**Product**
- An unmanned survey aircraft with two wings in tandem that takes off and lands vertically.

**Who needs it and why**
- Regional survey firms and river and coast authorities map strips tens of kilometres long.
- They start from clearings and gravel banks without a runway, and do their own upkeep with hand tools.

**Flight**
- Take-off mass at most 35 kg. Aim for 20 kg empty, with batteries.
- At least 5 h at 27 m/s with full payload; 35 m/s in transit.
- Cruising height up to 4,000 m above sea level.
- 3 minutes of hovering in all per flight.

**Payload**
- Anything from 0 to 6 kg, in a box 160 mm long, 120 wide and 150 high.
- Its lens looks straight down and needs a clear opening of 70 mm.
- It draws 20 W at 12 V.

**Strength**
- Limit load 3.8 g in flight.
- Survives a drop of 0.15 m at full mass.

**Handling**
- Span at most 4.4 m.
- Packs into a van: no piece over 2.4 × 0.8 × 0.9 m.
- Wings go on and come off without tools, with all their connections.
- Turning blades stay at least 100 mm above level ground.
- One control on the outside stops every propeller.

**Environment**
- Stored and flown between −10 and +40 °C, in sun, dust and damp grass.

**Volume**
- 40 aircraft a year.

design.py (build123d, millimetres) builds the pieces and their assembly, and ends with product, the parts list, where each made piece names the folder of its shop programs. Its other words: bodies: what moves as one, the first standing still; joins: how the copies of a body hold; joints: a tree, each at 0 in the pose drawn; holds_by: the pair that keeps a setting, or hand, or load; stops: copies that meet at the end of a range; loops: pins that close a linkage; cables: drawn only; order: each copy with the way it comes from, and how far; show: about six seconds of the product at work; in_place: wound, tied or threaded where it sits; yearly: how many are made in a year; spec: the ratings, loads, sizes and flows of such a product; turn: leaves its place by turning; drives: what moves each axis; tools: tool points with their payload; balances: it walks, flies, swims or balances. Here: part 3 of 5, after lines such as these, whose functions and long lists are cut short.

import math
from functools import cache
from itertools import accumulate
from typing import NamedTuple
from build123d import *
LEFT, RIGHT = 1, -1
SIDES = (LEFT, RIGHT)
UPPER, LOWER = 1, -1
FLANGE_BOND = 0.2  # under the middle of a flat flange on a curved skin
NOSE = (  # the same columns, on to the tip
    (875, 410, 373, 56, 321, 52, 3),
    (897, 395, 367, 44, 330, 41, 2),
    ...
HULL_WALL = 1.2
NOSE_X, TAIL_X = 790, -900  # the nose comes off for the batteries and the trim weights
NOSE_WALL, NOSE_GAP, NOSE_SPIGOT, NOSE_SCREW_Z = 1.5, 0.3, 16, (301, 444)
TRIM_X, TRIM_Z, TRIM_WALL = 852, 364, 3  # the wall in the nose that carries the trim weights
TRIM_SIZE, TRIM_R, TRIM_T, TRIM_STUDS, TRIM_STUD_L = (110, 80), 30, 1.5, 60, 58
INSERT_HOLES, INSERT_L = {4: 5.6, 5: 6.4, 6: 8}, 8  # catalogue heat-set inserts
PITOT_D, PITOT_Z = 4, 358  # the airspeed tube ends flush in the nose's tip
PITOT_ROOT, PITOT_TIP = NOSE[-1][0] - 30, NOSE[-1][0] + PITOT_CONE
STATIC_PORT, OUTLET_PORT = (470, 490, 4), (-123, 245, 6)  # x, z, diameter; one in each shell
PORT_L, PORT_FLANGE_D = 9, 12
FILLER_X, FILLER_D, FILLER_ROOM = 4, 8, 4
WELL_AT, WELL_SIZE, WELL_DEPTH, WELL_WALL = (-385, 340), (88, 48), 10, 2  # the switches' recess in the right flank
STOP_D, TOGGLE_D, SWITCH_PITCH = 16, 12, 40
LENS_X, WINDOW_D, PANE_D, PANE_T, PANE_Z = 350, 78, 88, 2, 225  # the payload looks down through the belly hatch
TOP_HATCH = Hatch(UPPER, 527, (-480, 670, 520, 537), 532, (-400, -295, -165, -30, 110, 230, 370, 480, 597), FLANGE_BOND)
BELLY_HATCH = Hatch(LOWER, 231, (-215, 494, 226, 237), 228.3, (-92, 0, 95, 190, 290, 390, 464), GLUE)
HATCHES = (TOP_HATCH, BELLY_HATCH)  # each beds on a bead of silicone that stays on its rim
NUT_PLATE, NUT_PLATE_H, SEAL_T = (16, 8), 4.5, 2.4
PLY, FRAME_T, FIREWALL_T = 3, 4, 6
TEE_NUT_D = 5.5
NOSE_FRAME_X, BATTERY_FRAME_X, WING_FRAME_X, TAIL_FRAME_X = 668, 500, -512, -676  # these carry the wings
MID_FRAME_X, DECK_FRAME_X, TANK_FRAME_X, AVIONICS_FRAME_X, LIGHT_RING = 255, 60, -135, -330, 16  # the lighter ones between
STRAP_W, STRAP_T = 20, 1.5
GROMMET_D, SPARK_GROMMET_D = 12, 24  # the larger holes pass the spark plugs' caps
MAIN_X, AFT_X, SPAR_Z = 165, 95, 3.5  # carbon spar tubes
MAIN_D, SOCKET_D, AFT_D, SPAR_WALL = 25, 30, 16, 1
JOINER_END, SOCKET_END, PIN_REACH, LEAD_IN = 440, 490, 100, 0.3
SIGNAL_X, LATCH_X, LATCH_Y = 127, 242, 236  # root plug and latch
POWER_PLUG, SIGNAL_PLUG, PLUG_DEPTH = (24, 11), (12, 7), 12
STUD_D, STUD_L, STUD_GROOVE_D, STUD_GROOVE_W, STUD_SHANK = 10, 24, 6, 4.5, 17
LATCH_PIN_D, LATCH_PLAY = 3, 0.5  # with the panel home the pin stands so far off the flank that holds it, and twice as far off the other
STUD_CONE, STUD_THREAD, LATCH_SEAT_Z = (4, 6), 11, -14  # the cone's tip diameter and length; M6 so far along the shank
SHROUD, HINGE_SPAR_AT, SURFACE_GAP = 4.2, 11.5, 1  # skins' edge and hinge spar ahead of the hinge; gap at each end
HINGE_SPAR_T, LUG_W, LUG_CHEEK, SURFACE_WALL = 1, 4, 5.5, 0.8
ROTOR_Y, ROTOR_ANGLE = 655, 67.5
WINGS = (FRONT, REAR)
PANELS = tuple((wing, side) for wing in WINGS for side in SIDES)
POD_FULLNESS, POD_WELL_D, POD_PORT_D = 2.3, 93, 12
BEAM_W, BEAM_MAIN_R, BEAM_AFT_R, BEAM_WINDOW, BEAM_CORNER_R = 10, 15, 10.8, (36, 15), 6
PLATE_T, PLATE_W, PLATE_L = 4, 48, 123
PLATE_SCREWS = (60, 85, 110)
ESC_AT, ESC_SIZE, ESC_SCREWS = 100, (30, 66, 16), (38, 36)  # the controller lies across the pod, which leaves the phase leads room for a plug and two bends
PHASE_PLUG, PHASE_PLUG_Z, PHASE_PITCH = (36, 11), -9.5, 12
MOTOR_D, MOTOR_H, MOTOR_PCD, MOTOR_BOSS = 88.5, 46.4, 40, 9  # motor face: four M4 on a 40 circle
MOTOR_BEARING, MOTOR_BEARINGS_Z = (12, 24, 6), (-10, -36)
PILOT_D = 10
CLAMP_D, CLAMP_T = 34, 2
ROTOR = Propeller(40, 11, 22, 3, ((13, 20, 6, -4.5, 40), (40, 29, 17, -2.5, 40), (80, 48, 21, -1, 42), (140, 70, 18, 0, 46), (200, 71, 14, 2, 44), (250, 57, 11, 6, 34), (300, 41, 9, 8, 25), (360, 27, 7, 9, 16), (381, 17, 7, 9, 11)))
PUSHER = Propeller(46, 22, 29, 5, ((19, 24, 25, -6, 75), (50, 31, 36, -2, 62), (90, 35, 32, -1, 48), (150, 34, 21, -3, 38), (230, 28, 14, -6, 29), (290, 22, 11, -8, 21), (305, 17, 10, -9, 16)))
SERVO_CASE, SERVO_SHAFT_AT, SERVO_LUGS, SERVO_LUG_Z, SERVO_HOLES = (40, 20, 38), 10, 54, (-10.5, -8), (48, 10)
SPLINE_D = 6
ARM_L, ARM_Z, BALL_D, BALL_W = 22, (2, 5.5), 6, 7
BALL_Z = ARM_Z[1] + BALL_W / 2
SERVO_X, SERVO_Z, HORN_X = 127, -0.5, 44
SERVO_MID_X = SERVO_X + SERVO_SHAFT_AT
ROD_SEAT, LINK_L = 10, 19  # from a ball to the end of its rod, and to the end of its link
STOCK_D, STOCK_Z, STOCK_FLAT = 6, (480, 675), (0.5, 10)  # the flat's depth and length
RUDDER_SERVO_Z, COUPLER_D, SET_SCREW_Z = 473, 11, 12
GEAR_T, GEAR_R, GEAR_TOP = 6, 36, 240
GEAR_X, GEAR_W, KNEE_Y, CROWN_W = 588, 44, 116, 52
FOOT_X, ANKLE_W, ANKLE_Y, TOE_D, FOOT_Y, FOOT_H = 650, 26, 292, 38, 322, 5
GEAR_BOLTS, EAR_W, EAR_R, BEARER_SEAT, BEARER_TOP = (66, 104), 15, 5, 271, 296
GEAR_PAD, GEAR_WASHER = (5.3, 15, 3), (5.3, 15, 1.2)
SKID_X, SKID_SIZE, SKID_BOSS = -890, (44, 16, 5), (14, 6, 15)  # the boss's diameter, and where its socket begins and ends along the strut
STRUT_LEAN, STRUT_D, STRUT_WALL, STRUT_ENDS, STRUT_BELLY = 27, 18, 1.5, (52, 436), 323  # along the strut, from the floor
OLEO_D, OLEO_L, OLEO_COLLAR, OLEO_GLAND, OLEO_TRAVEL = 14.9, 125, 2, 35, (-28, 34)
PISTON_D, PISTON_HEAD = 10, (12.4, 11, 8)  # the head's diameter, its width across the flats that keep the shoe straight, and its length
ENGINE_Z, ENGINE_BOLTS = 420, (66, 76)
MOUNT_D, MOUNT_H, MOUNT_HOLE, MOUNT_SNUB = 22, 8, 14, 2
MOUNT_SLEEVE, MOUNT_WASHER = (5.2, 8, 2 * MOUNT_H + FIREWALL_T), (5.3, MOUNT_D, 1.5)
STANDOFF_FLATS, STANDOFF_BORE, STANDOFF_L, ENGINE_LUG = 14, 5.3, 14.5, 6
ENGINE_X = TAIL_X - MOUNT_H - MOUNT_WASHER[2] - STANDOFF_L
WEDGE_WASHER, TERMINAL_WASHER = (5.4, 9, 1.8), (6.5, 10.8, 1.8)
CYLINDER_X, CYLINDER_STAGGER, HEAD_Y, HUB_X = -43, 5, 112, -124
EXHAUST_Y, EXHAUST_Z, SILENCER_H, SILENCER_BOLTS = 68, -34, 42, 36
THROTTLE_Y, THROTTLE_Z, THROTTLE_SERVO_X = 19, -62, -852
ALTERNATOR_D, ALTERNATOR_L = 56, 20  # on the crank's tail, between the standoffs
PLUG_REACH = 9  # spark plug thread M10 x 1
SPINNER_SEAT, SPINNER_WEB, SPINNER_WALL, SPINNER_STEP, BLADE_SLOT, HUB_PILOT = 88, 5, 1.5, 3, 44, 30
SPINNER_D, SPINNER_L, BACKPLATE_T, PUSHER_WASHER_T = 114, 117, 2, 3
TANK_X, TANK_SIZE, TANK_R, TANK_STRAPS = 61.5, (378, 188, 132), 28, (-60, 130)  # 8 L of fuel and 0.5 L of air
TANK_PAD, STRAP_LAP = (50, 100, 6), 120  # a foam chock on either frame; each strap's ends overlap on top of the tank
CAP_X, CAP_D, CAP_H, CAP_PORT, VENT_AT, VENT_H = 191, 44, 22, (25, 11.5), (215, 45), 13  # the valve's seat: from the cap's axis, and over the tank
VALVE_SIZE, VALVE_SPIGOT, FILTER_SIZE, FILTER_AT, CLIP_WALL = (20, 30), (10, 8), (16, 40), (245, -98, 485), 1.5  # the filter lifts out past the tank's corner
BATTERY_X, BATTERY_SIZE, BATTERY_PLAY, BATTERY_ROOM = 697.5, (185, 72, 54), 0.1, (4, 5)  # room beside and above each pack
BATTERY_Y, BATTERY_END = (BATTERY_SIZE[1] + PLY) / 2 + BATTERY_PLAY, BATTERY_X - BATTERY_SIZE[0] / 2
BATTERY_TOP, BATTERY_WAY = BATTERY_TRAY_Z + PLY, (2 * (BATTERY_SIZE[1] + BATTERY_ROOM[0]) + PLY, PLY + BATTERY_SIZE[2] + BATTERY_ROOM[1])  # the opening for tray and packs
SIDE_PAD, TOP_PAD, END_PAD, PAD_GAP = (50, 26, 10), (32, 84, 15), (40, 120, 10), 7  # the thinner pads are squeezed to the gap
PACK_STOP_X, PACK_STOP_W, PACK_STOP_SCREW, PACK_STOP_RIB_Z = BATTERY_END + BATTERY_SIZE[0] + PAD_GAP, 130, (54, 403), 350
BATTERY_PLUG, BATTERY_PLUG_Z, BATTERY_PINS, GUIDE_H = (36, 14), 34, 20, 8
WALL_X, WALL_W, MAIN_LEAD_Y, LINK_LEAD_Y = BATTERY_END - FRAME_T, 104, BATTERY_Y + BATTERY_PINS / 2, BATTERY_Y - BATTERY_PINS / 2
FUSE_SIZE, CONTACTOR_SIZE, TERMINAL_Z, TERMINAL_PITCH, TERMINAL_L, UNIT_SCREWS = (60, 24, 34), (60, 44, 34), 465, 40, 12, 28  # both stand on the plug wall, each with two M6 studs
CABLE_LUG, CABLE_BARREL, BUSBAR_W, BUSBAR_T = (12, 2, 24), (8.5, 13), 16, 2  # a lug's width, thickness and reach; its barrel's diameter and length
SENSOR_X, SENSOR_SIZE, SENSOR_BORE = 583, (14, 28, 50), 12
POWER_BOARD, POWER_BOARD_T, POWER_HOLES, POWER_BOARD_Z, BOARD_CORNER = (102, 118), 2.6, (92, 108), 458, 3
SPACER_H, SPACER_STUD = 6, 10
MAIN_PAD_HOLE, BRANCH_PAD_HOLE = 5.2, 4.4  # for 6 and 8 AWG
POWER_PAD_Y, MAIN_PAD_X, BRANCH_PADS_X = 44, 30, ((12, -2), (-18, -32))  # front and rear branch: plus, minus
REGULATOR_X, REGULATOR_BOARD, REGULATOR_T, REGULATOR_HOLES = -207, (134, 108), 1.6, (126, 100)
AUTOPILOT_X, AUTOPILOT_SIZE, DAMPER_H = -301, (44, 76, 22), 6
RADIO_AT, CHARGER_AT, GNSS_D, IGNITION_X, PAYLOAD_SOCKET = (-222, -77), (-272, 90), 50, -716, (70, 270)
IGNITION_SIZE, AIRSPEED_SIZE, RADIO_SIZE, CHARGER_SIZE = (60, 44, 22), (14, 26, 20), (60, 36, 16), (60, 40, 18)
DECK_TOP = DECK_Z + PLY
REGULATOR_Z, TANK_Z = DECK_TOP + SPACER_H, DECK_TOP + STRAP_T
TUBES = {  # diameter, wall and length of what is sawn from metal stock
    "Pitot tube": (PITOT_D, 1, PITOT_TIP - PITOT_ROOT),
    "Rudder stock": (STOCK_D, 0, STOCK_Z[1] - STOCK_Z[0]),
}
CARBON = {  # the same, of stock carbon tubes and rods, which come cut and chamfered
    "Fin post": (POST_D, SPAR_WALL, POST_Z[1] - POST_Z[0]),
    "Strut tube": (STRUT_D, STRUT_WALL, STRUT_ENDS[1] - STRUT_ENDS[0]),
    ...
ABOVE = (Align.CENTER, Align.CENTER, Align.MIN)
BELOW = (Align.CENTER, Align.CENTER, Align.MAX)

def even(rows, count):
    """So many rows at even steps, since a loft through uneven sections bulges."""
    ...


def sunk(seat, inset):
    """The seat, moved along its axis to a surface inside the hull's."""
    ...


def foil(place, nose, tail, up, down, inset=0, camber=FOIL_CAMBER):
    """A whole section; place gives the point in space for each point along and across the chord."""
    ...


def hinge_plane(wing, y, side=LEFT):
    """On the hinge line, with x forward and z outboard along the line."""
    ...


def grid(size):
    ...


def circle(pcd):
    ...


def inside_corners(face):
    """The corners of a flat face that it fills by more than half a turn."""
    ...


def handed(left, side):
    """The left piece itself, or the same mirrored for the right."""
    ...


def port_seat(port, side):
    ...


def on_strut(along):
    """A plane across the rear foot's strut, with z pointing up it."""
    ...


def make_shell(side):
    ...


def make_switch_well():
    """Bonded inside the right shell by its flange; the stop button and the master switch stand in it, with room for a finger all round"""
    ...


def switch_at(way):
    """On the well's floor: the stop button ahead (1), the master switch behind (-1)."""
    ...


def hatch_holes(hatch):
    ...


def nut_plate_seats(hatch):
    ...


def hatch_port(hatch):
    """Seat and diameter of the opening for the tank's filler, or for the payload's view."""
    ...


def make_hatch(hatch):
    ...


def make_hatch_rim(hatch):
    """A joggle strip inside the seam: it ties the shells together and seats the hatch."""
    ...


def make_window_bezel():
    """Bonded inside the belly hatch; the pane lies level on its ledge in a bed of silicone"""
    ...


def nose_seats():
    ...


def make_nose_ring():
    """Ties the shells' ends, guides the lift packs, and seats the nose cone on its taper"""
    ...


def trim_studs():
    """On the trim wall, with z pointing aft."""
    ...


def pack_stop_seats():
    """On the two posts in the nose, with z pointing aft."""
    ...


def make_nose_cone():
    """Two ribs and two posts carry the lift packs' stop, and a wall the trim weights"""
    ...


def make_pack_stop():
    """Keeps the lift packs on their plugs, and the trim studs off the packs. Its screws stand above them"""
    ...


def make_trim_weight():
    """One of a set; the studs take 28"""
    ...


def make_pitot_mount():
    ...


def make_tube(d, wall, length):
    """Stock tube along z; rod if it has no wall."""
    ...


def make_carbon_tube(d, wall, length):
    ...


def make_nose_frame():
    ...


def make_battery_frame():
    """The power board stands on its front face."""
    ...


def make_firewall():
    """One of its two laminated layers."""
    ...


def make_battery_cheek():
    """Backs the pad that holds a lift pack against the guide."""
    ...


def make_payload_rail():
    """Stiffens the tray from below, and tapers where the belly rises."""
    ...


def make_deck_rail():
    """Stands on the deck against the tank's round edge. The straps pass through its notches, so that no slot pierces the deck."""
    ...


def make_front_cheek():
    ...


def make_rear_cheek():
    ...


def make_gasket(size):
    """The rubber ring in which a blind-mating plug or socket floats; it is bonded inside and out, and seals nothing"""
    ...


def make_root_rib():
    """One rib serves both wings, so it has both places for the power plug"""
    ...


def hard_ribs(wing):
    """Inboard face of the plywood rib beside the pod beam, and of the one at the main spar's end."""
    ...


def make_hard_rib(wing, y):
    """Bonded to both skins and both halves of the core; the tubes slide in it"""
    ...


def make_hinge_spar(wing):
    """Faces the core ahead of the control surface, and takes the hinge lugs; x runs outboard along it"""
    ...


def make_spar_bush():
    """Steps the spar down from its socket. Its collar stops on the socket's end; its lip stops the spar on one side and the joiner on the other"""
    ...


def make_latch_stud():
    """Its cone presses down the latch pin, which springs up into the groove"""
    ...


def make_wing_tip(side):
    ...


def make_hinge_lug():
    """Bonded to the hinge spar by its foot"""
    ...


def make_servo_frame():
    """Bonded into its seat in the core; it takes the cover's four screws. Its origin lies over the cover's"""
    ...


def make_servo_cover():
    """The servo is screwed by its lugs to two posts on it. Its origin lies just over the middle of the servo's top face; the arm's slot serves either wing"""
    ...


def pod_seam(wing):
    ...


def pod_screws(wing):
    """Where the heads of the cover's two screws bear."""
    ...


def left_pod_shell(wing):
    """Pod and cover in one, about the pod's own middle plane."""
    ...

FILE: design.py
@cache
def left_pod(wing):
    shell = left_pod_shell(wing)
    with BuildPart() as pod:
        split(shell, bisect_by=pod_seam(wing), keep=Keep.TOP)
        with Locations((wing.motor_x, 0, wing.motor_z)), PolarLocations(MOTOR_PCD / 2, 4, 45):
            Cylinder(POD_PORT_D / 2, 30, align=ABOVE, mode=Mode.SUBTRACT)
        with Locations(*pod_screws(wing)):
            Cylinder(1.15, 11, align=ABOVE, mode=Mode.SUBTRACT)
    return pod.part


def make_pod(wing, side):
    return handed(left_pod(wing), side)


@cache
def left_pod_cover(wing):
    shell = left_pod_shell(wing)
    with BuildPart() as cover:
        split(shell, bisect_by=pod_seam(wing), keep=Keep.BOTTOM)
        with Locations((wing.motor_x, 0, wing.motor_z - 12)):
            Cylinder(POD_WELL_D / 2, 40, align=BELOW, mode=Mode.SUBTRACT)
            with Locations((-wing.way * ESC_AT, 0)), GridLocations(9, 0, 5, 1):  # cooling slots
                Box(4, 30, 40, align=BELOW, mode=Mode.SUBTRACT)
        with Locations(*pod_screws(wing)):
            Cylinder(3.1, 60, align=BELOW, mode=Mode.SUBTRACT)
            Cylinder(1.6, 10, align=ABOVE, mode=Mode.SUBTRACT)
    return cover.part


def make_pod_cover(wing, side):
    return handed(left_pod_cover(wing), side)


def beam_taps(wing):
    return [(wing.motor_x - wing.way * along, 0, wing.motor_z + PLATE_T) for along in PLATE_SCREWS]


def make_pod_beam(wing):
    """Both spars pass through it, so that the rotor's overhang cannot turn it"""
    chord = Pos(wing.edge_x, wing.edge_z) * Rot(0, 0, wing.incidence)
    lean = math.asin((BEAM_MAIN_R - BEAM_AFT_R) / (MAIN_X - AFT_X))
    eyes = ((AFT_X, BEAM_AFT_R, AFT_D), (MAIN_X, BEAM_MAIN_R, MAIN_D))
    with BuildPart() as beam:
        with BuildSketch(Plane.XZ) as side:
            with Locations(chord):
                Polygon(*[(x - r * math.sin(lean), SPAR_Z + face * r * math.cos(lean)) for face in (LOWER, UPPER) for x, r, _ in eyes[::-face]], align=None)
            for x, r, _ in eyes:
                with Locations(chord * Pos(x, SPAR_Z)):
                    Circle(r)
            Polygon(*wing.beam[::int(wing.way)], align=None)
            fillet(inside_corners(side.face()), BEAM_CORNER_R)
            for x, _, d in eyes:
                with Locations(chord * Pos(x, SPAR_Z)):
                    Circle(d / 2 + 0.05, mode=Mode.SUBTRACT)
            with Locations(chord * Pos(SIGNAL_X, SPAR_Z)):
                SlotOverall(*BEAM_WINDOW, mode=Mode.SUBTRACT)
        extrude(amount=BEAM_W / 2, both=True)
        chamfer([edge for edge in beam.edges().filter_by(GeomType.CIRCLE) if edge.is_closed], LEAD_IN)
        with Locations(*beam_taps(wing)):
            Cylinder(2, 30, align=ABOVE, mode=Mode.SUBTRACT)
    return beam.part


def make_motor_plate():
    """Carries the motor and, as its heat sink, the speed controller. It reaches from the motor toward -x"""
    with BuildPart() as plate:
        with BuildSketch() as outline:
            Circle(PLATE_W / 2 + 2)
            with Locations((-PLATE_L / 2, 0)):
                RectangleRounded(PLATE_L, PLATE_W, 4)
            Circle(9, mode=Mode.SUBTRACT)
            with PolarLocations(MOTOR_PCD / 2, 4, 45):
                Circle(2.25, mode=Mode.SUBTRACT)
            with Locations((-ESC_AT, 0)), GridLocations(*ESC_SCREWS, 2, 2):
                Circle(1.5, mode=Mode.SUBTRACT)
        extrude(amount=PLATE_T)
        with Locations(*[Pos(-along, 0, 0) * Rot(180, 0, 0) for along in PLATE_SCREWS]):
            CounterSinkHole(2.25, 4.5, counter_sink_angle=90)
    return plate.part


def make_clamp_plate(propeller, d, thick):
    with BuildPart() as plate:
        with BuildSketch():
            Circle(d / 2)
            Circle(PILOT_D / 2 + 0.25, mode=Mode.SUBTRACT)
            with PolarLocations(propeller.pcd / 2, 4, 45):
                Circle(propeller.bolt / 2 + 0.2, mode=Mode.SUBTRACT)
        extrude(amount=-thick)
    return plate.part


def make_rotor_clamp():
    return make_clamp_plate(ROTOR, CLAMP_D, CLAMP_T)


def make_pusher_clamp():
    return make_clamp_plate(PUSHER, PUSHER.hub_d - 2, PUSHER_WASHER_T)


def make_engine_standoff():
    """Hexagon bar, drilled for the engine's bolt."""
    with BuildPart() as standoff:
        with BuildSketch():
            RegularPolygon(STANDOFF_FLATS / 2, 6, major_radius=False)
            Circle(STANDOFF_BORE / 2, mode=Mode.SUBTRACT)
        extrude(amount=STANDOFF_L)
    return standoff.part


def make_board(size, thick, screws, wires=()):
    with BuildPart() as board:
        with BuildSketch():
            RectangleRounded(*size, BOARD_CORNER)
            with GridLocations(*screws, 2, 2):
                Circle(1.6, mode=Mode.SUBTRACT)
            for x, y, d in wires:
                with Locations((x, y)):
                    Circle(d / 2, mode=Mode.SUBTRACT)
        extrude(amount=thick)
    return board.part


def make_power_board():
    pads = [(MAIN_PAD_X, MAIN_PAD_HOLE), *[(x, BRANCH_PAD_HOLE) for branch in BRANCH_PADS_X for x in branch]]
    return make_board(POWER_BOARD, POWER_BOARD_T, POWER_HOLES, [(x, side * POWER_PAD_Y, d) for x, d in pads for side in SIDES])


def make_regulator_board():
    return make_board(REGULATOR_BOARD, REGULATOR_T, REGULATOR_HOLES)



def make_motor_stator():
    """Base, bearing tube and 24 wound teeth. It hangs from its mounting face at z = 0."""
    seat, (upper, lower), width = MOTOR_BEARING[1] / 2, MOTOR_BEARINGS_Z, MOTOR_BEARING[2]
    with BuildPart() as stator:
        with BuildSketch(Plane.XZ):
            Polygon((seat, 0), (seat, upper), (seat - 1.5, upper), (seat - 1.5, lower + width), (seat, lower + width), (seat, lower), (17, lower), (17, -33), (27, -33), (27, -15), (17, -15), (17, -12),
                    (MOTOR_D / 2, -12), (MOTOR_D / 2, -10), (25, 0), align=None)
        revolve(axis=Axis.Z)
        with Locations((0, 0, -24)), PolarLocations(33, 24):
            Box(13, 5.5, 18)
        with PolarLocations(MOTOR_PCD / 2, 4, 45):
            Hole(2, 8)
    return stator.part


def make_motor_bell():
    """Shaft, magnet ring with 28 poles, and the rotor's boss."""
    shaft, r, face = MOTOR_BEARING[0] / 2, MOTOR_D / 2, -MOTOR_H - MOTOR_BOSS
    top, bottom = MOTOR_BEARINGS_Z[0] + MOTOR_BEARING[2], MOTOR_BEARINGS_Z[1]
    with BuildPart() as bell:
        with BuildSketch(Plane.XZ):
            Polygon((0, top + 2), (0, face - 12), (PILOT_D / 2, face - 12), (PILOT_D / 2, face), (16, face), (16, -MOTOR_H), (r - 8, -MOTOR_H), (r, -40), (r, -13), (r - 1.5, -13), (r - 1.5, -39), (r - 8, -43),
                    (7.5, -43), (7.5, bottom), (shaft, bottom), (shaft, top), (7.5, top), (7.5, top + 2), align=None)
        revolve(axis=Axis.Z)
        with Locations((0, 0, -24)), PolarLocations(r - 2.6, 28):
            Box(2.8, 7, 18)
        with Locations((0, 0, -MOTOR_H)), PolarLocations(27, 6):
            Cylinder(7.5, 10, mode=Mode.SUBTRACT)
        with Locations((0, 0, face)), PolarLocations(ROTOR.pcd / 2, 4, 45):
            Cylinder(ROTOR.bolt / 2, 9, align=ABOVE, mode=Mode.SUBTRACT)
    return bell.part


def make_ring(bore, outside, width):
    """A bearing or a washer."""
    with BuildPart() as ring:
        Cylinder(outside / 2, width, align=ABOVE)
        Hole(bore / 2)
    return ring.part


def make_propeller(propeller, hand):
    """Two blades along x that push toward +z; hand 1 turns anticlockwise seen from there."""
    def section(radius, chord, pitch, height, thick):
        c, s = math.cos(math.radians(pitch)), math.sin(math.radians(pitch))
        return foil(lambda p: Vector(radius, hand * ((p.X + 0.4 * chord) * c - p.Y * s), height + p.X * s + p.Y * c), 0, -chord, thick, thick)

    with BuildPart() as blade:
        loft([section(*row) for row in even(propeller.blade, 18)])
    with BuildPart() as whole:
        Cylinder(propeller.hub_d / 2, propeller.hub_h, align=BELOW)
        with PolarLocations(0, 2):
            add(blade.part)
        Hole(PILOT_D / 2 + 0.02)
        with PolarLocations(propeller.pcd / 2, 4, 45):
            Hole(propeller.bolt / 2 + 0.1)
    return whole.part


def phase_socket_at():
    """On the controller's face toward the motor, with z pointing out of it."""
    return Plane((ESC_SIZE[0] / 2, 0, PHASE_PLUG_Z), (0, 1, 0), (1, 0, 0)).location


def make_speed_controller():
    with BuildPart() as esc:
        Box(*ESC_SIZE, align=BELOW)
        fillet(esc.edges().filter_by(Axis.Z), 3)
        Box(ESC_SCREWS[0] + 8, ESC_SCREWS[1] + 8, 2, align=BELOW)
        with GridLocations(*ESC_SCREWS, 2, 2):
            Hole(1.6)
        with BuildSketch(Plane(phase_socket_at())):
            Trapezoid(*[size - 3.04 for size in PHASE_PLUG], 75)
        extrude(amount=-7, mode=Mode.SUBTRACT)
    return esc.part


def cylinder_x(side):
    return CYLINDER_X + side * CYLINDER_STAGGER

def make_engine():
    """Mounting spider, crankcase, two finned cylinders and the carburettor, aft of the face at x = 0."""
    with BuildPart() as engine:
        with BuildSketch(Plane.YZ):
            Circle(31)
            for y, z in grid(ENGINE_BOLTS)[:2]:
                SlotCenterPoint((0, 0), (y, z), 15)
            with GridLocations(*ENGINE_BOLTS, 2, 2):
                Circle(2.75, mode=Mode.SUBTRACT)
        extrude(amount=-ENGINE_LUG)
        with BuildSketch():
            Polygon((-ENGINE_LUG, 0), (-ENGINE_LUG, 30), (-74, 30), (-80, 24), (-104, 20), (-104, 0), align=None)
        revolve(axis=Axis.X)
        for side in SIDES:
            with Locations(Plane((cylinder_x(side), 0, 0), (1, 0, 0), (0, side, 0))):
                Box(50, 50, 38, align=ABOVE)
                Cylinder(23, HEAD_Y, align=ABOVE)
            for y in range(46, HEAD_Y - 8, 5):
                with BuildSketch(Plane((cylinder_x(side), side * y, 0), (1, 0, 0), (0, side, 0))):
                    RectangleRounded(60, 66, 13)
                extrude(amount=2)
            with Locations((cylinder_x(side), side * EXHAUST_Y, EXHAUST_Z)):
                Box(SILENCER_BOLTS + 12, 22, 16, align=ABOVE)
                Cylinder(8, 12, align=ABOVE, mode=Mode.SUBTRACT)
                with GridLocations(SILENCER_BOLTS, 0, 2, 1):
                    Cylinder(2.5, 11, align=ABOVE, mode=Mode.SUBTRACT)
            with Locations(Plane((cylinder_x(side), side * HEAD_Y, 0), (1, 0, 0), (0, side, 0))):
                Cylinder(5, PLUG_REACH + 3, align=BELOW, mode=Mode.SUBTRACT)
        with Locations((CYLINDER_X, 0, -26)):
            Box(32, 2 * THROTTLE_Y - 1, 50, align=BELOW)
            Cylinder(13, 53, align=BELOW)
        with Locations((CYLINDER_X, 0, THROTTLE_Z - 5)):
            Cylinder(9, 30, align=BELOW, mode=Mode.SUBTRACT)
        with Locations((CYLINDER_X, 0, THROTTLE_Z)):
            Cylinder(SPLINE_D / 2 + 0.03, 40, rotation=(90, 0, 0), mode=Mode.SUBTRACT)
        with Locations((-97, 0, 22)):  # Hall sensor
            Box(12, 14, 10)
        add(Solid.make_cylinder(7.53, 110, Plane((0, 0, 0), z_dir=(-1, 0, 0))), mode=Mode.SUBTRACT)
    return engine.part


def make_crankshaft():
    """Along z, from the engine's face."""
    hub = -HUB_X
    with BuildPart() as crank:
        with BuildSketch(Plane.XZ):
            Polygon((0, -ALTERNATOR_L), (5, -ALTERNATOR_L), (5, 0), (7.5, 0), (7.5, 104.1), (21, 104.1), (21, hub), (PILOT_D / 2, hub), (PILOT_D / 2, hub + HUB_PILOT), (2.5, hub + HUB_PILOT), (2.5, hub + 16), (0, hub + 16), align=None)
        revolve(axis=Axis.Z)
        with Locations((0, 0, hub)), PolarLocations(PUSHER.pcd / 2, 4, 45):
            Cylinder(PUSHER.bolt / 2, 15, align=BELOW, mode=Mode.SUBTRACT)
    return crank.part


def make_alternator_stator():
    """Base and 12 wound teeth, forward of the engine's face at z = 0."""
    with BuildPart() as stator:
        Cylinder(ALTERNATOR_D / 2 - 6, 5, align=BELOW)
        Cylinder(13, ALTERNATOR_L - 4, align=BELOW)
        with Locations((0, 0, -7)), PolarLocations(18, 12):
            Box(12, 5, ALTERNATOR_L - 11, align=BELOW)
        Hole(8)
    return stator.part


def make_alternator_rotor():
    """A cup with its ring of magnets, keyed on the crank's tail."""
    r = ALTERNATOR_D / 2
    with BuildPart() as rotor:
        with BuildSketch(Plane.XZ):
            Polygon((5, -ALTERNATOR_L), (r, -ALTERNATOR_L), (r, -6), (r - 3.3, -6), (r - 3.3, 2.5 - ALTERNATOR_L), (7.5, 2.5 - ALTERNATOR_L), (7.5, 0), (5, 0), align=None)
        revolve(axis=Axis.Z)
    return rotor.part


def make_spark_plug():
    with BuildPart() as plug:
        with BuildSketch(Plane.XZ):
            Polygon((0, -PLUG_REACH), (5, -PLUG_REACH), (5, 0), (6.5, 0), (6.5, 10), (4.5, 12), (4.5, 27), (2, 28), (2, 31), (0, 31), align=None)
        revolve(axis=Axis.Z)
        with BuildSketch(Plane.XY.offset(2)):
            RegularPolygon(7, 6, major_radius=False)
        extrude(amount=6)
    return plug.part


def make_silencer():
    """Hangs from its flange at z = 0, with the tail pipe toward -y."""
    with BuildPart() as silencer:
        with BuildSketch(Plane.YZ) as side:
            Polygon((-28, 0), (-28, -SILENCER_H - 14), (-12, -SILENCER_H - 14), (-7, -SILENCER_H), (18, -SILENCER_H), (24, 0), align=None)
            fillet(side.vertices(), 4)
        extrude(amount=25, both=True)
        with Locations((0, -5, -2)):
            Box(26, 42, SILENCER_H - 4, align=BELOW, mode=Mode.SUBTRACT)
        with Locations((0, -19, 2 - SILENCER_H)):
            Cylinder(8, 100, align=BELOW)
            Cylinder(7, 100, align=BELOW, mode=Mode.SUBTRACT)
        Hole(8, 5)
        with GridLocations(SILENCER_BOLTS, 0, 2, 1):
            Hole(2.75)
    return silencer.part


def make_spinner():
    """Its rim stands in the backplate's step at z = 0, with a slot for each blade along x. The centre screw draws its sleeve onto the crankshaft's end."""
    r, length, inside, foot = SPINNER_D / 2, SPINNER_L - BACKPLATE_T, SPINNER_D / 2 - SPINNER_WALL, HUB_PILOT - BACKPLATE_T
    with BuildPart() as spinner:
        with BuildSketch(Plane.XZ):
            with BuildLine():
                Spline((r, 0), (r - 9, 50), (25, 91), (5, length), tangents=((0, 1), (-1, 0.7)))
                Polyline((5, length), (5, SPINNER_SEAT), (2.6, SPINNER_SEAT), (2.6, foot), (PILOT_D / 2, foot), (PILOT_D / 2, SPINNER_SEAT - SPINNER_WEB), (29.5, SPINNER_SEAT - SPINNER_WEB))
                Spline((29.5, SPINNER_SEAT - SPINNER_WEB), (inside - 9, 50), (inside, SPINNER_STEP), tangents=((0.65, -1), (0.05, -1)))
                Polyline((inside, SPINNER_STEP), (inside, 0), (r, 0))
            make_face()
        revolve(axis=Axis.Z)
        Box(SPINNER_D + 2, BLADE_SLOT, PUSHER.hub_h + 4, align=ABOVE, mode=Mode.SUBTRACT)
    return spinner.part


def make_spinner_backplate():
    """Sold with the cone. It centres on the crank's pilot, and its step centres the cone's rim."""
    r, step = SPINNER_D / 2, SPINNER_D / 2 - SPINNER_WALL - 0.03
    with BuildPart() as plate:
        with BuildSketch(Plane.XZ):
            Polygon((PILOT_D / 2 + 0.02, -BACKPLATE_T), (r, -BACKPLATE_T), (r, 0), (step, 0), (step, SPINNER_STEP - 0.7), (step - 0.5, SPINNER_STEP - 0.2), (step - 1.5, SPINNER_STEP - 0.2), (step - 1.5, 0),
                    (PILOT_D / 2 + 0.02, 0), align=None)
        revolve(axis=Axis.Z)
        Box(SPINNER_D + 2, BLADE_SLOT, SPINNER_STEP, align=ABOVE, mode=Mode.SUBTRACT)
        with PolarLocations(PUSHER.pcd / 2, 4, 45):
            Hole(PUSHER.bolt / 2 + 0.2)
        with PolarLocations(SPINNER_D / 3, 8):
            Hole(11)
    return plate.part


def make_rubber_mount():
    """Half of a mount, as the bolt squeezes it. It bears on the firewall at z = 0; its lip lines the hole, and snubs the sleeve."""
    sleeve, lip = MOUNT_SLEEVE[1] / 2, -FIREWALL_T / 2
    with BuildPart() as mount:
        with BuildSketch(Plane.XZ):
            Polygon((sleeve + MOUNT_SNUB, lip), (MOUNT_HOLE / 2, lip), (MOUNT_HOLE / 2, 0), (MOUNT_D / 2, 0), (MOUNT_D / 2, MOUNT_H), (sleeve, MOUNT_H), (sleeve, MOUNT_H - 2), (sleeve + MOUNT_SNUB, 0), align=None)
        revolve(axis=Axis.Z)
    return mount.part


def piston_head(play=0):
    d, flats, _ = PISTON_HEAD
    with BuildSketch() as head:
        Circle(d / 2 + play)
        Rectangle(d + 1, flats + 2 * play, mode=Mode.INTERSECT)
    return head.sketch


def make_strut_cylinder():
    """Its collar bears on the carbon tube's end at z = 0."""
    chamber = Pos(0, 0, OLEO_GLAND) * piston_head(0.04)
    with BuildPart() as cylinder:
        Cylinder(OLEO_D / 2, OLEO_L, align=ABOVE)
        chamfer(cylinder.edges().sort_by(Axis.Z)[-1], 0.5)
        Cylinder(STRUT_D / 2 - 0.2, OLEO_COLLAR, align=BELOW)
        with Locations((0, 0, OLEO_GLAND)):
            Hole(PISTON_D / 2 + 0.03, OLEO_GLAND + OLEO_COLLAR)
        extrude(chamber, OLEO_TRAVEL[1] - OLEO_TRAVEL[0] + PISTON_HEAD[2], mode=Mode.SUBTRACT)
    return cylinder.part


def make_strut_piston():
    """In the cylinder's frame, under the standing load."""
    neck = OLEO_GLAND - OLEO_TRAVEL[0]
    head = Pos(0, 0, neck) * piston_head()
    with BuildPart() as piston:
        with Locations((0, 0, neck)):
            Cylinder(PISTON_D / 2, neck + STRUT_ENDS[0] - SKID_BOSS[1], align=BELOW)
        chamfer(piston.edges().sort_by(Axis.Z)[0], 0.5)
        extrude(head, PISTON_HEAD[2])
    return piston.part


def make_grommet(d, split_open=False):
    """Its flange bears on the firewall at z = 0. A split one snaps round a lead that has its ends on."""
    with BuildPart() as grommet:
        Cylinder(d / 2 + 2, 2, align=ABOVE)
        Cylinder(d / 2 + 0.3, FIREWALL_T, align=BELOW)
        Hole(2.8)
        if split_open:
            Box(d, 0.3, 3 * FIREWALL_T, align=(Align.MIN, Align.CENTER, Align.CENTER), mode=Mode.SUBTRACT)
    return grommet.part


def make_servo():
    """Its output stands on the top face at the origin."""
    with BuildPart() as servo:
        with Locations((SERVO_SHAFT_AT, 0)):
            Box(*SERVO_CASE, align=BELOW)
            fillet(servo.edges().filter_by(Axis.Z), 1.5)
        with Locations((SERVO_SHAFT_AT, 0, SERVO_LUG_Z[1])):
            Box(SERVO_LUGS, SERVO_CASE[1] - 1, SERVO_LUG_Z[1] - SERVO_LUG_Z[0], align=BELOW)
            with GridLocations(*SERVO_HOLES, 2, 2):
                Hole(1.7)
        Hole(SPLINE_D / 2 + 0.03, 8)
    return servo.part


def make_lever(shaft):
    """A servo's output or the throttle's spindle, with its arm along x."""
    with BuildPart() as lever:
        with BuildSketch(Plane.XY.offset(ARM_Z[0])):
            Circle(5.5)
            SlotCenterPoint((ARM_L / 2, 0), (ARM_L, 0), 7)
            with Locations((ARM_L, 0)):
                Circle(1.52, mode=Mode.SUBTRACT)
        extrude(amount=ARM_Z[1] - ARM_Z[0])
        with Locations((0, 0, ARM_Z[0])):
            Cylinder(SPLINE_D / 2, ARM_Z[0] + shaft, align=BELOW)
    return lever.part


def spline_outline(d=SPLINE_D):
    """The 25-tooth servo spline."""
    with BuildSketch() as teeth:
        Polygon(*[Vector(d / 2 - 0.3 * (k % 2), 0).rotate(Axis.Z, k * 360 / 50) for k in range(50)], align=None)
    return teeth.sketch


def make_servo_spline():
    teeth = spline_outline()
    with BuildPart() as output:
        extrude(teeth, 5)
        Cylinder(SPLINE_D / 2, 7.9, align=BELOW)
    return output.part


def make_coupler():
    """From a servo's spline, on which it is 0.04 tight, to the rudder stock."""
    teeth = spline_outline(SPLINE_D - 0.04)
    with BuildPart() as coupler:
        with Locations((0, 0, 1)):
            Cylinder(COUPLER_D / 2, 16, align=ABOVE)
        extrude(teeth, 5, mode=Mode.SUBTRACT)
        with Locations((0, 0, STOCK_Z[0] - RUDDER_SERVO_Z)):
            Cylinder(STOCK_D / 2 + 0.03, 12, align=ABOVE, mode=Mode.SUBTRACT)
        add(Solid.make_cylinder(1.5, COUPLER_D, Plane((0, 0, SET_SCREW_Z), z_dir=(-1, 0, 0))), mode=Mode.SUBTRACT)
    return coupler.part


def make_ball():
    with BuildPart() as ball:
        Sphere(BALL_D / 2)
        Cylinder(2.1, BALL_W)
        Hole(1.52)
    return ball.part


def make_ball_link():
    with BuildPart() as link:
        Cylinder(4.5, 3)
        add(Solid.make_cylinder(2.5, LINK_L - 4, Plane.YZ.offset(4)))
        add(Solid.make_cylinder(1.5, 10, Plane.YZ.offset(ROD_SEAT - 0.5)), mode=Mode.SUBTRACT)
        Sphere(BALL_D / 2 + 0.03, mode=Mode.SUBTRACT)
    return link.part


def make_plug(size, socket):
    """The plug's body stands on z = 0, and its keyed nose, chamfered by 1, enters the socket."""
    with BuildPart() as plug:
        with BuildSketch():
            RectangleRounded(*size, 2)
        extrude(amount=-PLUG_DEPTH if socket else PLUG_DEPTH)
        with BuildSketch():
            Trapezoid(size[0] - 3 + 0.4 * socket, size[1] - 3 + 0.4 * socket, 75)
        extrude(amount=-6 - socket, mode=Mode.SUBTRACT if socket else Mode.ADD)
        if socket:
            chamfer(plug.faces().sort_by(Axis.Z)[-1].inner_wires()[0].edges(), 0.5)
        else:
            chamfer(plug.edges().group_by(Axis.Z)[0], 1)
    return plug.part


def make_latch_pin():
    """Index plunger, M6 with a 3 pin; pulling its knob frees the wing."""
    r, reach = LATCH_PIN_D / 2, SPAR_Z - STUD_GROOVE_D / 2 - 0.1 - LATCH_SEAT_Z
    with BuildPart() as pin:
        with BuildSketch(Plane.XZ):
            Polygon((0, -17), (6, -17), (6, -13), (2, -11), (2, -6), (3, -6), (3, 9), (r, 9), (r, reach - LEAD_IN), (r - LEAD_IN, reach), (0, reach), align=None)
        revolve(axis=Axis.Z)
        with BuildSketch():
            RegularPolygon(4, 6, major_radius=False)
        extrude(amount=-6)
    return pin.part


def make_nut_plate():
    """Its base is bonded under a hatch rim at z = 0."""
    with BuildPart() as nut:
        with BuildSketch():
            SlotOverall(*NUT_PLATE)
        extrude(amount=-0.6)
        Cylinder(3.2, NUT_PLATE_H, align=BELOW)
        Hole(2)
    return nut.part


def make_skin_port(d):
    """Its flange is bonded inside a shell at z = 0; the mouth lies flush outside, and a hose goes on the barb."""
    with BuildPart() as port:
        Cylinder(d / 2, HULL_WALL + FLANGE_BOND, align=ABOVE)
        Cylinder(PORT_FLANGE_D / 2, 1, align=BELOW)
        Cylinder(d / 2, PORT_L, align=BELOW)
        Hole(d / 2 - 1)
    return port.part


def make_tee_nut():
    """Its flange bears on the frame at z = 0."""
    with BuildPart() as nut:
        Cylinder(6, 1, align=ABOVE)
        Cylinder(TEE_NUT_D / 2 + 0.02, FRAME_T - 0.2, align=BELOW)
        Hole(2)
    return nut.part


def make_tank():
    length, width, height = TANK_SIZE
    neck = hatch_port(TOP_HATCH)[0].origin.Z - FILLER_ROOM - TANK_Z - height
    seat = Plane((CAP_X - TANK_X, -CAP_PORT[0], height + CAP_PORT[1]), z_dir=(0, -1, 0))
    with BuildPart() as room:
        with Locations((0, 0, height / 2)):
            Box(length - 3, width - 3, height - 3)
        fillet(room.edges(), TANK_R - 1.5)
    with BuildPart() as tank:
        Box(*TANK_SIZE, align=ABOVE)
        fillet(tank.edges(), TANK_R)
        with Locations((CAP_X - TANK_X, 0, height)):  # the sealed cap; the weighted pickup's line ends in its side, where the valve screws in
            Cylinder(CAP_D / 2, CAP_H, align=ABOVE)
        with Locations(seat):
            Cylinder(8, 8, align=BELOW)
            Hole(VALVE_SPIGOT[0] / 2, VALVE_SPIGOT[1] + 2)
        with Locations((VENT_AT[0] - TANK_X, VENT_AT[1], height)):  # the vent's float valve
            Cylinder(7, VENT_H, align=ABOVE)
        with Locations((FILLER_X - TANK_X, 0, height)):
            Cylinder(7, neck, align=ABOVE)
        add(room.part, mode=Mode.SUBTRACT)
        with Locations((FILLER_X - TANK_X, 0, height + neck)):  # the mouth of the filler's valve
            Hole(2, 3)
    return tank.part


def make_tank_strap():
    """A closed loop: under the tank, through the notches of both deck rails, up outside them and over the top, where its ends overlap."""
    half, top, lift = TANK_SIZE[1] / 2, STRAP_T + TANK_SIZE[2], PLY - 0.05 - STRAP_T
    with BuildPart() as strap:
        for grow, mode in ((STRAP_T, Mode.ADD), (0, Mode.SUBTRACT)):
            with BuildSketch(Plane.YZ) as loop:
                edge = [(half - TANK_R, STRAP_T - grow), (half - 2 * PLY, STRAP_T + lift - grow), (half + grow, STRAP_T + lift - grow), (half + grow, top + grow)]
                Polygon(*edge, *[(-y, z) for y, z in reversed(edge)], align=None)
                fillet(loop.vertices().group_by(Axis.Y)[-1], TANK_R + grow)
            extrude(amount=STRAP_W / 2, both=True, mode=mode)
        with Locations((0, 0, top + STRAP_T)):
            Box(STRAP_W, STRAP_LAP, STRAP_T, align=ABOVE)
    return strap.part


def make_fuel_valve():
    """Its spigot, M10 x 1, screws into the tank's cap at z = 0."""
    with BuildPart() as valve:
        Cylinder(VALVE_SIZE[0] / 2, VALVE_SIZE[1], align=ABOVE)
        chamfer(valve.edges().sort_by(Axis.Z)[-1], 2)
        Cylinder(VALVE_SPIGOT[0] / 2, VALVE_SPIGOT[1], align=BELOW)
    return valve.part


def make_fuel_filter():
    with BuildPart() as sieve:
        Cylinder(FILTER_SIZE[0] / 2, FILTER_SIZE[1])
        chamfer(sieve.edges().filter_by(GeomType.CIRCLE), 3)
    return sieve.part


def make_filter_clip():
    """About the filter's axis; its base is bonded to the mid frame."""
    r, reach = FILTER_SIZE[0] / 2, MID_FRAME_X - FILTER_AT[0]
    with BuildPart() as clip:
        with BuildSketch():
            Circle(r + CLIP_WALL)
            Rectangle(reach, r, align=(Align.MIN, Align.CENTER))
            with Locations((reach, 0)):
                Rectangle(CLIP_WALL, 3 * r, align=(Align.MAX, Align.CENTER))
            Circle(r - 0.02, mode=Mode.SUBTRACT)
            Rectangle(2 * r, 1.6 * r, align=(Align.MAX, Align.CENTER), mode=Mode.SUBTRACT)
        extrude(amount=8, both=True)
    return clip.part


def make_pad(size):
    """Foam at its free thickness, stuck on at z = 0. Its bevel lets a load slide onto it."""
    with BuildPart() as pad:
        Box(*size, align=ABOVE)
        chamfer(pad.edges().group_by(Axis.Z)[-1], size[2] / 3)
    return pad.part


def make_stud_unit(size):
    """Fuse holder or contactor: two M4 holes in its base at z = 0, and two M6 studs on top."""
    with BuildPart() as unit:
        Box(*size, align=ABOVE)
        fillet(unit.edges().filter_by(Axis.Z), 3)
        with Locations((0, 0, size[2])), GridLocations(TERMINAL_PITCH, 0, 2, 1):
            Cylinder(3, TERMINAL_L, align=ABOVE)
        with GridLocations(UNIT_SCREWS, 0, 2, 1):
            Cylinder(2, INSERT_L + 2, align=ABOVE, mode=Mode.SUBTRACT)
    return unit.part


def make_cable_lug():
    """Its palm lies on z = 0, and its barrel points to -x."""
    (width, thick, reach), (d, length) = CABLE_LUG, CABLE_BARREL
    with BuildPart() as lug:
        with BuildSketch():
            Circle(width / 2)
            Rectangle(reach - length + 2, width, align=(Align.MAX, Align.CENTER))
            Circle(3.2, mode=Mode.SUBTRACT)
        extrude(amount=thick)
        add(Solid.make_cylinder(d / 2, length, Plane((-reach, 0, d / 2 + 0.1), z_dir=(1, 0, 0))))
    return lug.part


def make_current_sensor():
    """Its core opens to go round the lead."""
    with BuildPart() as sensor:
        Box(*SENSOR_SIZE, align=ABOVE)
        fillet(sensor.edges().filter_by(Axis.X), 3)
        with Locations(Plane.YZ * Pos(0, BATTERY_PLUG_Z)):
            Hole(SENSOR_BORE / 2)
    return sensor.part


def make_strap(width, height, corner):
    """Round a load of that size and the tray under it."""
    with BuildPart() as strap:
        for grow, mode in ((STRAP_T, Mode.ADD), (0, Mode.SUBTRACT)):
            with BuildSketch(Plane.YZ) as loop:
                with Locations((0, (height - PLY) / 2)):
                    Rectangle(width + 2 * grow, height + PLY + 2 * grow)
                fillet(loop.vertices().group_by(Axis.Y)[-1], corner + grow)
            extrude(amount=STRAP_W / 2, both=True, mode=mode)
    return strap.part


def make_case(size, corner):
    """A boxed unit, standing on z = 0."""
    with BuildPart() as case:
        Box(*size, align=ABOVE)
        fillet(case.edges().filter_by(Axis.X), corner)
    return case.part


def battery_socket_at():
    """On a lift pack's aft face, with z pointing out of it."""
    return Plane((-BATTERY_SIZE[0] / 2, 0, BATTERY_PLUG_Z), (0, 1, 0), (-1, 0, 0)).location


def make_battery():
    with BuildPart() as battery:
        Box(*BATTERY_SIZE, align=ABOVE)
        fillet(battery.edges().filter_by(Axis.X), 4)
        with BuildSketch(Plane(battery_socket_at())):
            Trapezoid(*[size - 3.04 for size in BATTERY_PLUG], 75)
        extrude(amount=-7, mode=Mode.SUBTRACT)
    return battery.part


def make_autopilot():
    length, width, height = AUTOPILOT_SIZE
    with BuildPart() as autopilot:
        Box(length, width, 12, align=ABOVE)
        Box(38, 38, height, align=ABOVE)
        fillet(autopilot.edges().filter_by(Axis.Z), 3)
    return autopilot.part


def make_radio():
    with BuildPart() as radio:
        Box(*RADIO_SIZE, align=ABOVE)
        add(Solid.make_cylinder(4, 70, Plane((-RADIO_SIZE[0] / 2, 8, 9), z_dir=(-1, 0, 0))))
    return radio.part


def make_puck(d, height, edge):
    with BuildPart() as puck:
        Cylinder(d / 2, height, align=ABOVE)
        chamfer(puck.edges().sort_by(Axis.Z)[-1], edge)
    return puck.part


def make_foot():
    with BuildPart() as foot:
        Cone(12.6, 15, FOOT_H, align=BELOW)
    return foot.part


def make_toggle_switch():
    """Its shoulder bears behind the panel at z = 0; the bush is threaded M12 x 1, and the lever is pulled before it can be thrown."""
    with BuildPart() as switch:
        with BuildSketch(Plane.XZ):
            Polygon((0, 0), (TOGGLE_D / 2, 0), (TOGGLE_D / 2, 9), (2, 9), (3, 22), (2, 24), (0, 24), align=None)
        revolve(axis=Axis.Z)
        Box(16, 28, 22, align=BELOW)
    return switch.part


def make_stop_button():
    """Its collar bears on the panel at z = 0, over a bush of M16 x 1."""
    with BuildPart() as button:
        with BuildSketch(Plane.XZ):
            Polygon((0, -28), (STOP_D / 2 - 1, -28), (STOP_D / 2 - 1, -11), (STOP_D / 2, -11), (STOP_D / 2, 0), (10, 0), (10, 4), (6, 4), (6, 10), (12, 10), (12, 15), (8, 18), (0, 19), align=None)
        revolve(axis=Axis.Z)
    return button.part


def make_spacer(height, stud):
    """Hexagon spacer, M3 outside below and inside above."""
    with BuildPart() as spacer:
        with BuildSketch():
            RegularPolygon(2.75, 6, major_radius=False)
        extrude(amount=height)
        Cylinder(1.5, stud, align=BELOW)
        with Locations((0, 0, height)):
            Hole(1.5, min(height - 0.8, 8))
    return spacer.part


# Standard parts

HEADS = {  # head diameter, head height, key
    "ISO4762": {3: (5.5, 3, 2.5), 5: (8.5, 5, 4)},
    "ISO7380": {3: (5.7, 1.65, 2), 4: (7.6, 2.2, 2.5), 5: (9.5, 2.75, 3)},
    "ISO10642": {4: (8.96, 2.48, 2.5)},
    "TAPPING": {2.9: (5.5, 2.4, 2), 3.5: (6.7, 2.9, 2.5)},
}
NUTS = {"ISO4032": {3: (5.5, 2.4, 2.4), 6: (10, 5.2, 5.2)}, "panel": {TOGGLE_D: (14, 2.5, 2.5), STOP_D: (19, 3, 3)}, "ISO10511": {3: (5.5, 2.4, 4), 5: (8, 4.7, 6.2), 6: (10, 5.2, 7)}}  # across flats, hexagon height, whole height


def make_screw(standard, d, length):
    head, high, key = HEADS[standard][d]
    r, lead = head / 2, 0.8 * d if standard == "TAPPING" else 0.12 * d
    crown = {
        "ISO4762": [(d / 2, 0), (r, 0), (r, 0.9 * high), (r - 0.1 * high, high), (0, high)],
        "ISO7380": [(d / 2, 0), (r, 0), (r, 0.15 * high), (0.9 * r, 0.4 * high), (0.45 * r, high), (0, high)],
        "TAPPING": [(d / 2, 0), (r, 0), (r, 0.58 * high), (0.65 * r, high), (0, high)],
        "ISO10642": [(d / 2, -high), (r, 0), (0, 0)],
    }[standard]
    with BuildPart() as screw:
        with BuildSketch(Plane.XZ):
            Polygon((0, -length), (0.1 * d if standard == "TAPPING" else d / 2 - lead, -length), (d / 2, lead - length), *crown, align=None)
        revolve(axis=Axis.Z)
        with BuildSketch(Plane.XY.offset(crown[-1][1])):
            RegularPolygon(key / 2, 6, major_radius=False)
        extrude(amount=-0.6 * high, mode=Mode.SUBTRACT)
    return screw.part


def make_nut(standard, d):
    flats, hexagon, height = NUTS[standard][d]
    with BuildPart() as nut:
        with BuildSketch():
            RegularPolygon(flats / 2, 6, major_radius=False)
        extrude(amount=hexagon)
        Cylinder(0.46 * flats, height, align=ABOVE)
        Hole(d / 2)
    return nut.part


def make_set_screw(d, length):
    with BuildPart() as screw:
        Cylinder(d / 2, length, align=BELOW)
        chamfer(screw.edges().sort_by(Axis.Z)[0], 0.12 * d)
        with BuildSketch():
            RegularPolygon(d / 4, 6, major_radius=False)
        extrude(amount=-0.4 * d, mode=Mode.SUBTRACT)
    return screw.part


def make_insert(d):
    """As set: the knurl has melted into its hole's wall."""
    with BuildPart() as insert:
        Cylinder(INSERT_HOLES[d] / 2 + 0.02, INSERT_L, align=BELOW)
        Hole(d / 2)
    return insert.part


def make_threaded_rod(length, d=3):
    with BuildPart() as rod:
        Cylinder(d / 2, length, align=BELOW)
        chamfer(rod.edges().filter_by(GeomType.CIRCLE), 0.12 * d)
    return rod.part


# Places

FLIP = Rot(180, 0, 0)
UP, DOWN, FORE, AFT, PORT, STARBOARD = (0, 0, 1), (0, 0, -1), (1, 0, 0), (-1, 0, 0), (0, 1, 0), (0, -1, 0)


def facing(origin, z_dir, x_dir=None):
    return Plane(origin=origin, x_dir=x_dir, z_dir=z_dir).location


def in_panel(wing, side, x, y, z=0):
    return wing.at * Pos(x, side * y, z)


def outboard(wing, side, x, y, z=SPAR_Z, x_dir=(1, 0, 0)):
    """In a panel, with z pointing outboard."""
    return wing.at * facing((x, side * y, z), (0, side, 0), x_dir)


def on_hinge(wing, side, y):
    return wing.at * hinge_plane(wing, y, side).location


def hinge_spar_at(wing, side):
    line = hinge_plane(wing, wing.surface[0], side)
    return wing.at * facing((line.origin.X, line.origin.Y, 0), (0, 0, 1), (line.z_dir.X, line.z_dir.Y, 0)) * Pos(0, -side * (HINGE_SPAR_AT + HINGE_SPAR_T / 2))


def motor_at(wing, side):
    """On the motor's face, with -x toward the wing."""
    return Pos(wing.motor_x, side * ROTOR_Y, wing.motor_z) * Rot(0, 0, 90 - 90 * wing.way)


def bell_at(wing, side):
    return Pos(wing.motor_x, side * ROTOR_Y, wing.motor_z) * Rot(0, 0, side * ROTOR_ANGLE)


def rotor_at(wing, side):
    return bell_at(wing, side) * Pos(0, 0, -MOTOR_H - MOTOR_BOSS)


def behind_engine(distance):
    """On the crank's axis, with z pointing aft."""
    return facing((ENGINE_X - distance, 0, ENGINE_Z), (-1, 0, 0), (0, 1, 0))


def silencer_at(side):
    return Pos(ENGINE_X + cylinder_x(side), side * EXHAUST_Y, ENGINE_Z + EXHAUST_Z) * Rot(0, 0, 90 - 90 * side)


def servo_bay_at(wing, side):
    """Of a wing servo's frame and cover, with y pointing outboard."""
    return in_panel(wing, side, SERVO_MID_X, wing.servo_y) * Rot(0, 0, 90 - 90 * side)


def on_plug_wall(side):
    """The contactor's place on the left, and the fuse's on the right."""
    return facing((WALL_X, side * LINK_LEAD_Y, TERMINAL_Z), AFT, UP)


class Linkage(NamedTuple):
    servo: Location
    arm: Location
    ends: tuple  # each ball, with z along its screw and x toward the other


def linkage(servo, far):
    """The arm points square to the rod, which ends at the ball far."""
    axis = Plane(servo).z_dir
    arm = servo * Rot(0, 0, 90 * math.copysign(1, axis.Y))
    near = (arm * Pos(ARM_L, 0, BALL_Z)).position
    return Linkage(servo, arm, (facing(near, axis, far - near), facing(far, axis, near - far)))


THROTTLE_AT = facing((ENGINE_X + CYLINDER_X, THROTTLE_Y, ENGINE_Z + THROTTLE_Z), (0, 1, 0), (0, 0, -1))
LINKAGES = (
    *[linkage(outboard(wing, side, SERVO_X, wing.servo_y, SERVO_Z), wing.point(HORN_X, side * (wing.servo_y + BALL_Z), SERVO_Z - ARM_L)) for wing, side in PANELS],
    linkage(facing((THROTTLE_SERVO_X, THROTTLE_Y, ENGINE_Z + THROTTLE_Z), (0, 1, 0), (1, 0, 0)), (THROTTLE_AT * Pos(ARM_L, 0, BALL_Z)).position),
)
BALL_ENDS = [end for link in LINKAGES for end in link.ends]
SURFACE_ROD, THROTTLE_ROD = SERVO_X - HORN_X - 2 * ROD_SEAT, THROTTLE_SERVO_X - ENGINE_X - CYLINDER_X - 2 * ROD_SEAT
HATCH_SEATS = [seat for hatch in HATCHES for seat in hatch_holes(hatch)]
PORT_SEATS = {port: [port_seat(port, side) for side in SIDES] for port in (STATIC_PORT, OUTLET_PORT)}
GEAR_SEATS = [Pos(GEAR_X + x, y, GEAR_TOP - GEAR_T) * FLIP for x, y in grid(GEAR_BOLTS)]
ENGINE_MOUNTS = [facing((TAIL_X, y, ENGINE_Z + z), AFT, PORT) for y, z in grid(ENGINE_BOLTS)]
SERVO_LUG_HOLES = [Pos(SERVO_SHAFT_AT + x, y, SERVO_LUG_Z[1]) for x, y in grid(SERVO_HOLES)]
POWER_BOARD_AT = facing((BATTERY_FRAME_X + FRAME_T + SPACER_H, 0, POWER_BOARD_Z), FORE, DOWN)
BOARD_POSTS = [  # each spacer's place, the wall under it and the board on it
    *[(POWER_BOARD_AT * Pos(x, y, -SPACER_H), FRAME_T, POWER_BOARD_T) for x, y in grid(POWER_HOLES)],
    *[(Pos(REGULATOR_X + x, y, DECK_TOP), PLY, REGULATOR_T) for x, y in grid(REGULATOR_HOLES)]]
BATTERY_PLACES = [Pos(BATTERY_X, side * BATTERY_Y, BATTERY_TOP) for side in SIDES]
TERMINALS = [on_plug_wall(side) * Pos(way * TERMINAL_PITCH / 2, 0, FUSE_SIZE[2]) for way in (-1, 1) for side in SIDES]  # two for lugs, two for the busbar
AFT_FRAMES_X = (AVIONICS_FRAME_X, WING_FRAME_X, TAIL_FRAME_X)
VALVE_AT = facing((CAP_X, -CAP_PORT[0], TANK_Z + TANK_SIZE[2] + CAP_PORT[1]), STARBOARD, FORE)
STRUT_AT = on_strut(STRUT_ENDS[0]).location
PAYLOAD_SOCKET_AT = facing((MID_FRAME_X + PLY, *PAYLOAD_SOCKET), FORE, PORT)
PUSHER_AT = -HUB_X + BACKPLATE_T
PUSHER_SEATS = [behind_engine(PUSHER_AT + PUSHER.hub_h + PUSHER_WASHER_T) * Pos(x, y, 0) for x, y in circle(PUSHER.pcd)]
SILENCER_SEATS = [silencer_at(side) * Pos(way * SILENCER_BOLTS / 2, 0, -SILENCER_H) * FLIP for side in SIDES for way in (1, -1)]

if __name__ == "__main__":
    carbon = {name: make_carbon_tube(*size) for name, size in CARBON.items()}
    hinge_spar = {wing: make_hinge_spar(wing) for wing in WINGS}
    beam = {wing: make_pod_beam(wing) for wing in WINGS}
    pod_rib, spar_rib = ({wing: make_hard_rib(wing, hard_ribs(wing)[k]) for wing in WINGS} for k in (0, 1))
    tip = {side: make_wing_tip(side) for side in SIDES}
    rotor = {hand: make_propeller(ROTOR, hand) for hand in (1, -1)}
    front_cheek, rear_cheek, rotor_clamp = make_front_cheek(), make_rear_cheek(), make_rotor_clamp()
    firewall, tee_nut, deck_rail, payload_rail = make_firewall(), make_tee_nut(), make_deck_rail(), make_payload_rail()
    grommet, split_grommet = make_grommet(GROMMET_D), make_grommet(SPARK_GROMMET_D, True)
    root_rib, spar_bush, latch_stud, hinge_lug = make_root_rib(), make_spar_bush(), make_latch_stud(), make_hinge_lug()
    servo_frame, servo_cover, motor_plate, standoff = make_servo_frame(), make_servo_cover(), make_motor_plate(), make_engine_standoff()
    stator, bell, bearing, esc = make_motor_stator(), make_motor_bell(), make_ring(*MOTOR_BEARING), make_speed_controller()
    servo, servo_arm, ball, ball_link, surface_rod = make_servo(), make_lever(7.9), make_ball(), make_ball_link(), make_threaded_rod(SURFACE_ROD)
    plugs = {(size, socket): make_plug(size, socket) for size in (POWER_PLUG, SIGNAL_PLUG) for socket in (False, True)}
    gasket = {size: make_gasket(size) for size in (POWER_PLUG, SIGNAL_PLUG, BATTERY_PLUG)}

    skin_port = {port: make_skin_port(port[2]) for port in PORT_SEATS}
    latch_pin, nut_plate, rubber_mount, silencer, spark_plug, foot = make_latch_pin(), make_nut_plate(), make_rubber_mount(), make_silencer(), make_spark_plug(), make_foot()
    battery, battery_plug, damper = make_battery(), make_plug(BATTERY_PLUG, False), make_puck(10, DAMPER_H, 0.5)
    battery_cheek, cable_lug, phase_plug, side_pad, tank_pad = make_battery_cheek(), make_cable_lug(), make_plug(PHASE_PLUG, False), make_pad(SIDE_PAD), make_pad(TANK_PAD)
    tank_strap, spacer, trim_stud = make_tank_strap(), make_spacer(SPACER_H, SPACER_STUD), make_threaded_rod(TRIM_STUD_L, 5)
    cap = {size: make_screw("ISO4762", *size) for size in ((3, 16), (3, 20), (5, 40), (5, 50), (5, 55), (5, 70))}
    button = {size: make_screw("ISO7380", *size) for size in ((3, 6), (4, 8), (4, 10), (4, 12), (5, 50))}
    countersunk, tapping, bridge_screw = make_screw("ISO10642", 4, 12), make_screw("TAPPING", 2.9, 9.5), make_screw("TAPPING", 3.5, 13)
    lock_nut, nut = {d: make_nut("ISO10511", d) for d in (3, 5, 6)}, {d: make_nut("ISO4032", d) for d in (3, 6)}
    wedge_washer, gear_pad, gear_washer = make_ring(*WEDGE_WASHER), make_ring(*GEAR_PAD), make_ring(*GEAR_WASHER)
    mount_sleeve, mount_washer, terminal_washer = make_ring(*MOUNT_SLEEVE), make_ring(*MOUNT_WASHER), make_ring(*TERMINAL_WASHER)
    washer, insert = {4: make_ring(4.3, 9, 0.8), 6: make_ring(6.4, 12, 1.6)}, {d: make_insert(d) for d in INSERT_HOLES}

    assembly = Compound(children=[
        Location() * make_shell(LEFT),  # Left shell-1
        Location() * make_shell(RIGHT),  # Right shell-1
        Location() * make_hatch(TOP_HATCH),  # Top hatch-1
        Location() * make_hatch(BELLY_HATCH),  # Belly hatch-1
        Location() * make_hatch_rim(TOP_HATCH),  # Top hatch rim-1
        Location() * make_hatch_rim(BELLY_HATCH),  # Belly hatch rim-1
        *[seat.location * nut_plate for hatch in HATCHES for seat in nut_plate_seats(hatch)],  # Nut plate
        *[seat.location * button[4, 8] for seat in HATCH_SEATS],  # Hatch screw
        Location() * make_window_bezel(),  # Window bezel-1
        Pos(LENS_X, 0, PANE_Z) * make_puck(PANE_D, PANE_T, 0.3),  # Window pane-1
        Location() * make_switch_well(),  # Switch well-1
        switch_at(1) * make_stop_button(),  # Stop button-1
        switch_at(1) * Pos(0, 0, -WELL_WALL) * FLIP * make_nut("panel", STOP_D),  # Stop button nut-1
        switch_at(-1) * Pos(0, 0, -WELL_WALL) * make_toggle_switch(),  # Master switch-1
        switch_at(-1) * make_nut("panel", TOGGLE_D),  # Switch nut-1
        *[sunk(seat, HULL_WALL + FLANGE_BOND).location * skin_port[STATIC_PORT] for seat in PORT_SEATS[STATIC_PORT]],  # Static port
        *[sunk(seat, HULL_WALL + FLANGE_BOND).location * skin_port[OUTLET_PORT] for seat in PORT_SEATS[OUTLET_PORT]],  # Outlet port
        Location() * make_nose_ring(),  # Nose ring-1
        *[seat.offset(-NOSE_WALL - 0.5).location * insert[4] for seat in nose_seats()],  # Nose insert
        *[seat.location * button[4, 10] for seat in nose_seats()],  # Nose screw
        Location() * make_nose_cone(),  # Nose cone-1
        *[seat * insert[5] for seat in trim_studs()],  # Trim insert
        *[seat * Pos(0, 0, TRIM_STUD_L - INSERT_L) * trim_stud for seat in trim_studs()],  # Trim stud
        facing((TRIM_X, 0, TRIM_Z), AFT, PORT) * make_trim_weight(),  # Trim weight-1
        *[seat * Pos(0, 0, TRIM_T) * lock_nut[5] for seat in trim_studs()],  # Trim nut
        *[seat * insert[4] for seat in pack_stop_seats()],  # Stop insert
        Pos(PACK_STOP_X, 0, 0) * make_pack_stop(),  # Pack stop-1
        *[seat * Pos(0, 0, FRAME_T) * button[4, 10] for seat in pack_stop_seats()],  # Stop screw
        facing((PACK_STOP_X, 0, BATTERY_TOP + BATTERY_SIZE[2] / 2), AFT, UP) * make_pad(END_PAD),  # End pad-1
        facing((NOSE[-1][0], 0, PITOT_Z), (1, 0, 0)) * make_pitot_mount(),  # Pitot mount-1
        facing((PITOT_ROOT, 0, PITOT_Z), (1, 0, 0)) * make_tube(*TUBES["Pitot tube"]),  # Pitot tube-1
        Pos(NOSE_FRAME_X, 0, 0) * make_nose_frame(),  # Nose frame-1
        Pos(BATTERY_FRAME_X, 0, 0) * make_battery_frame(),  # Battery frame-1
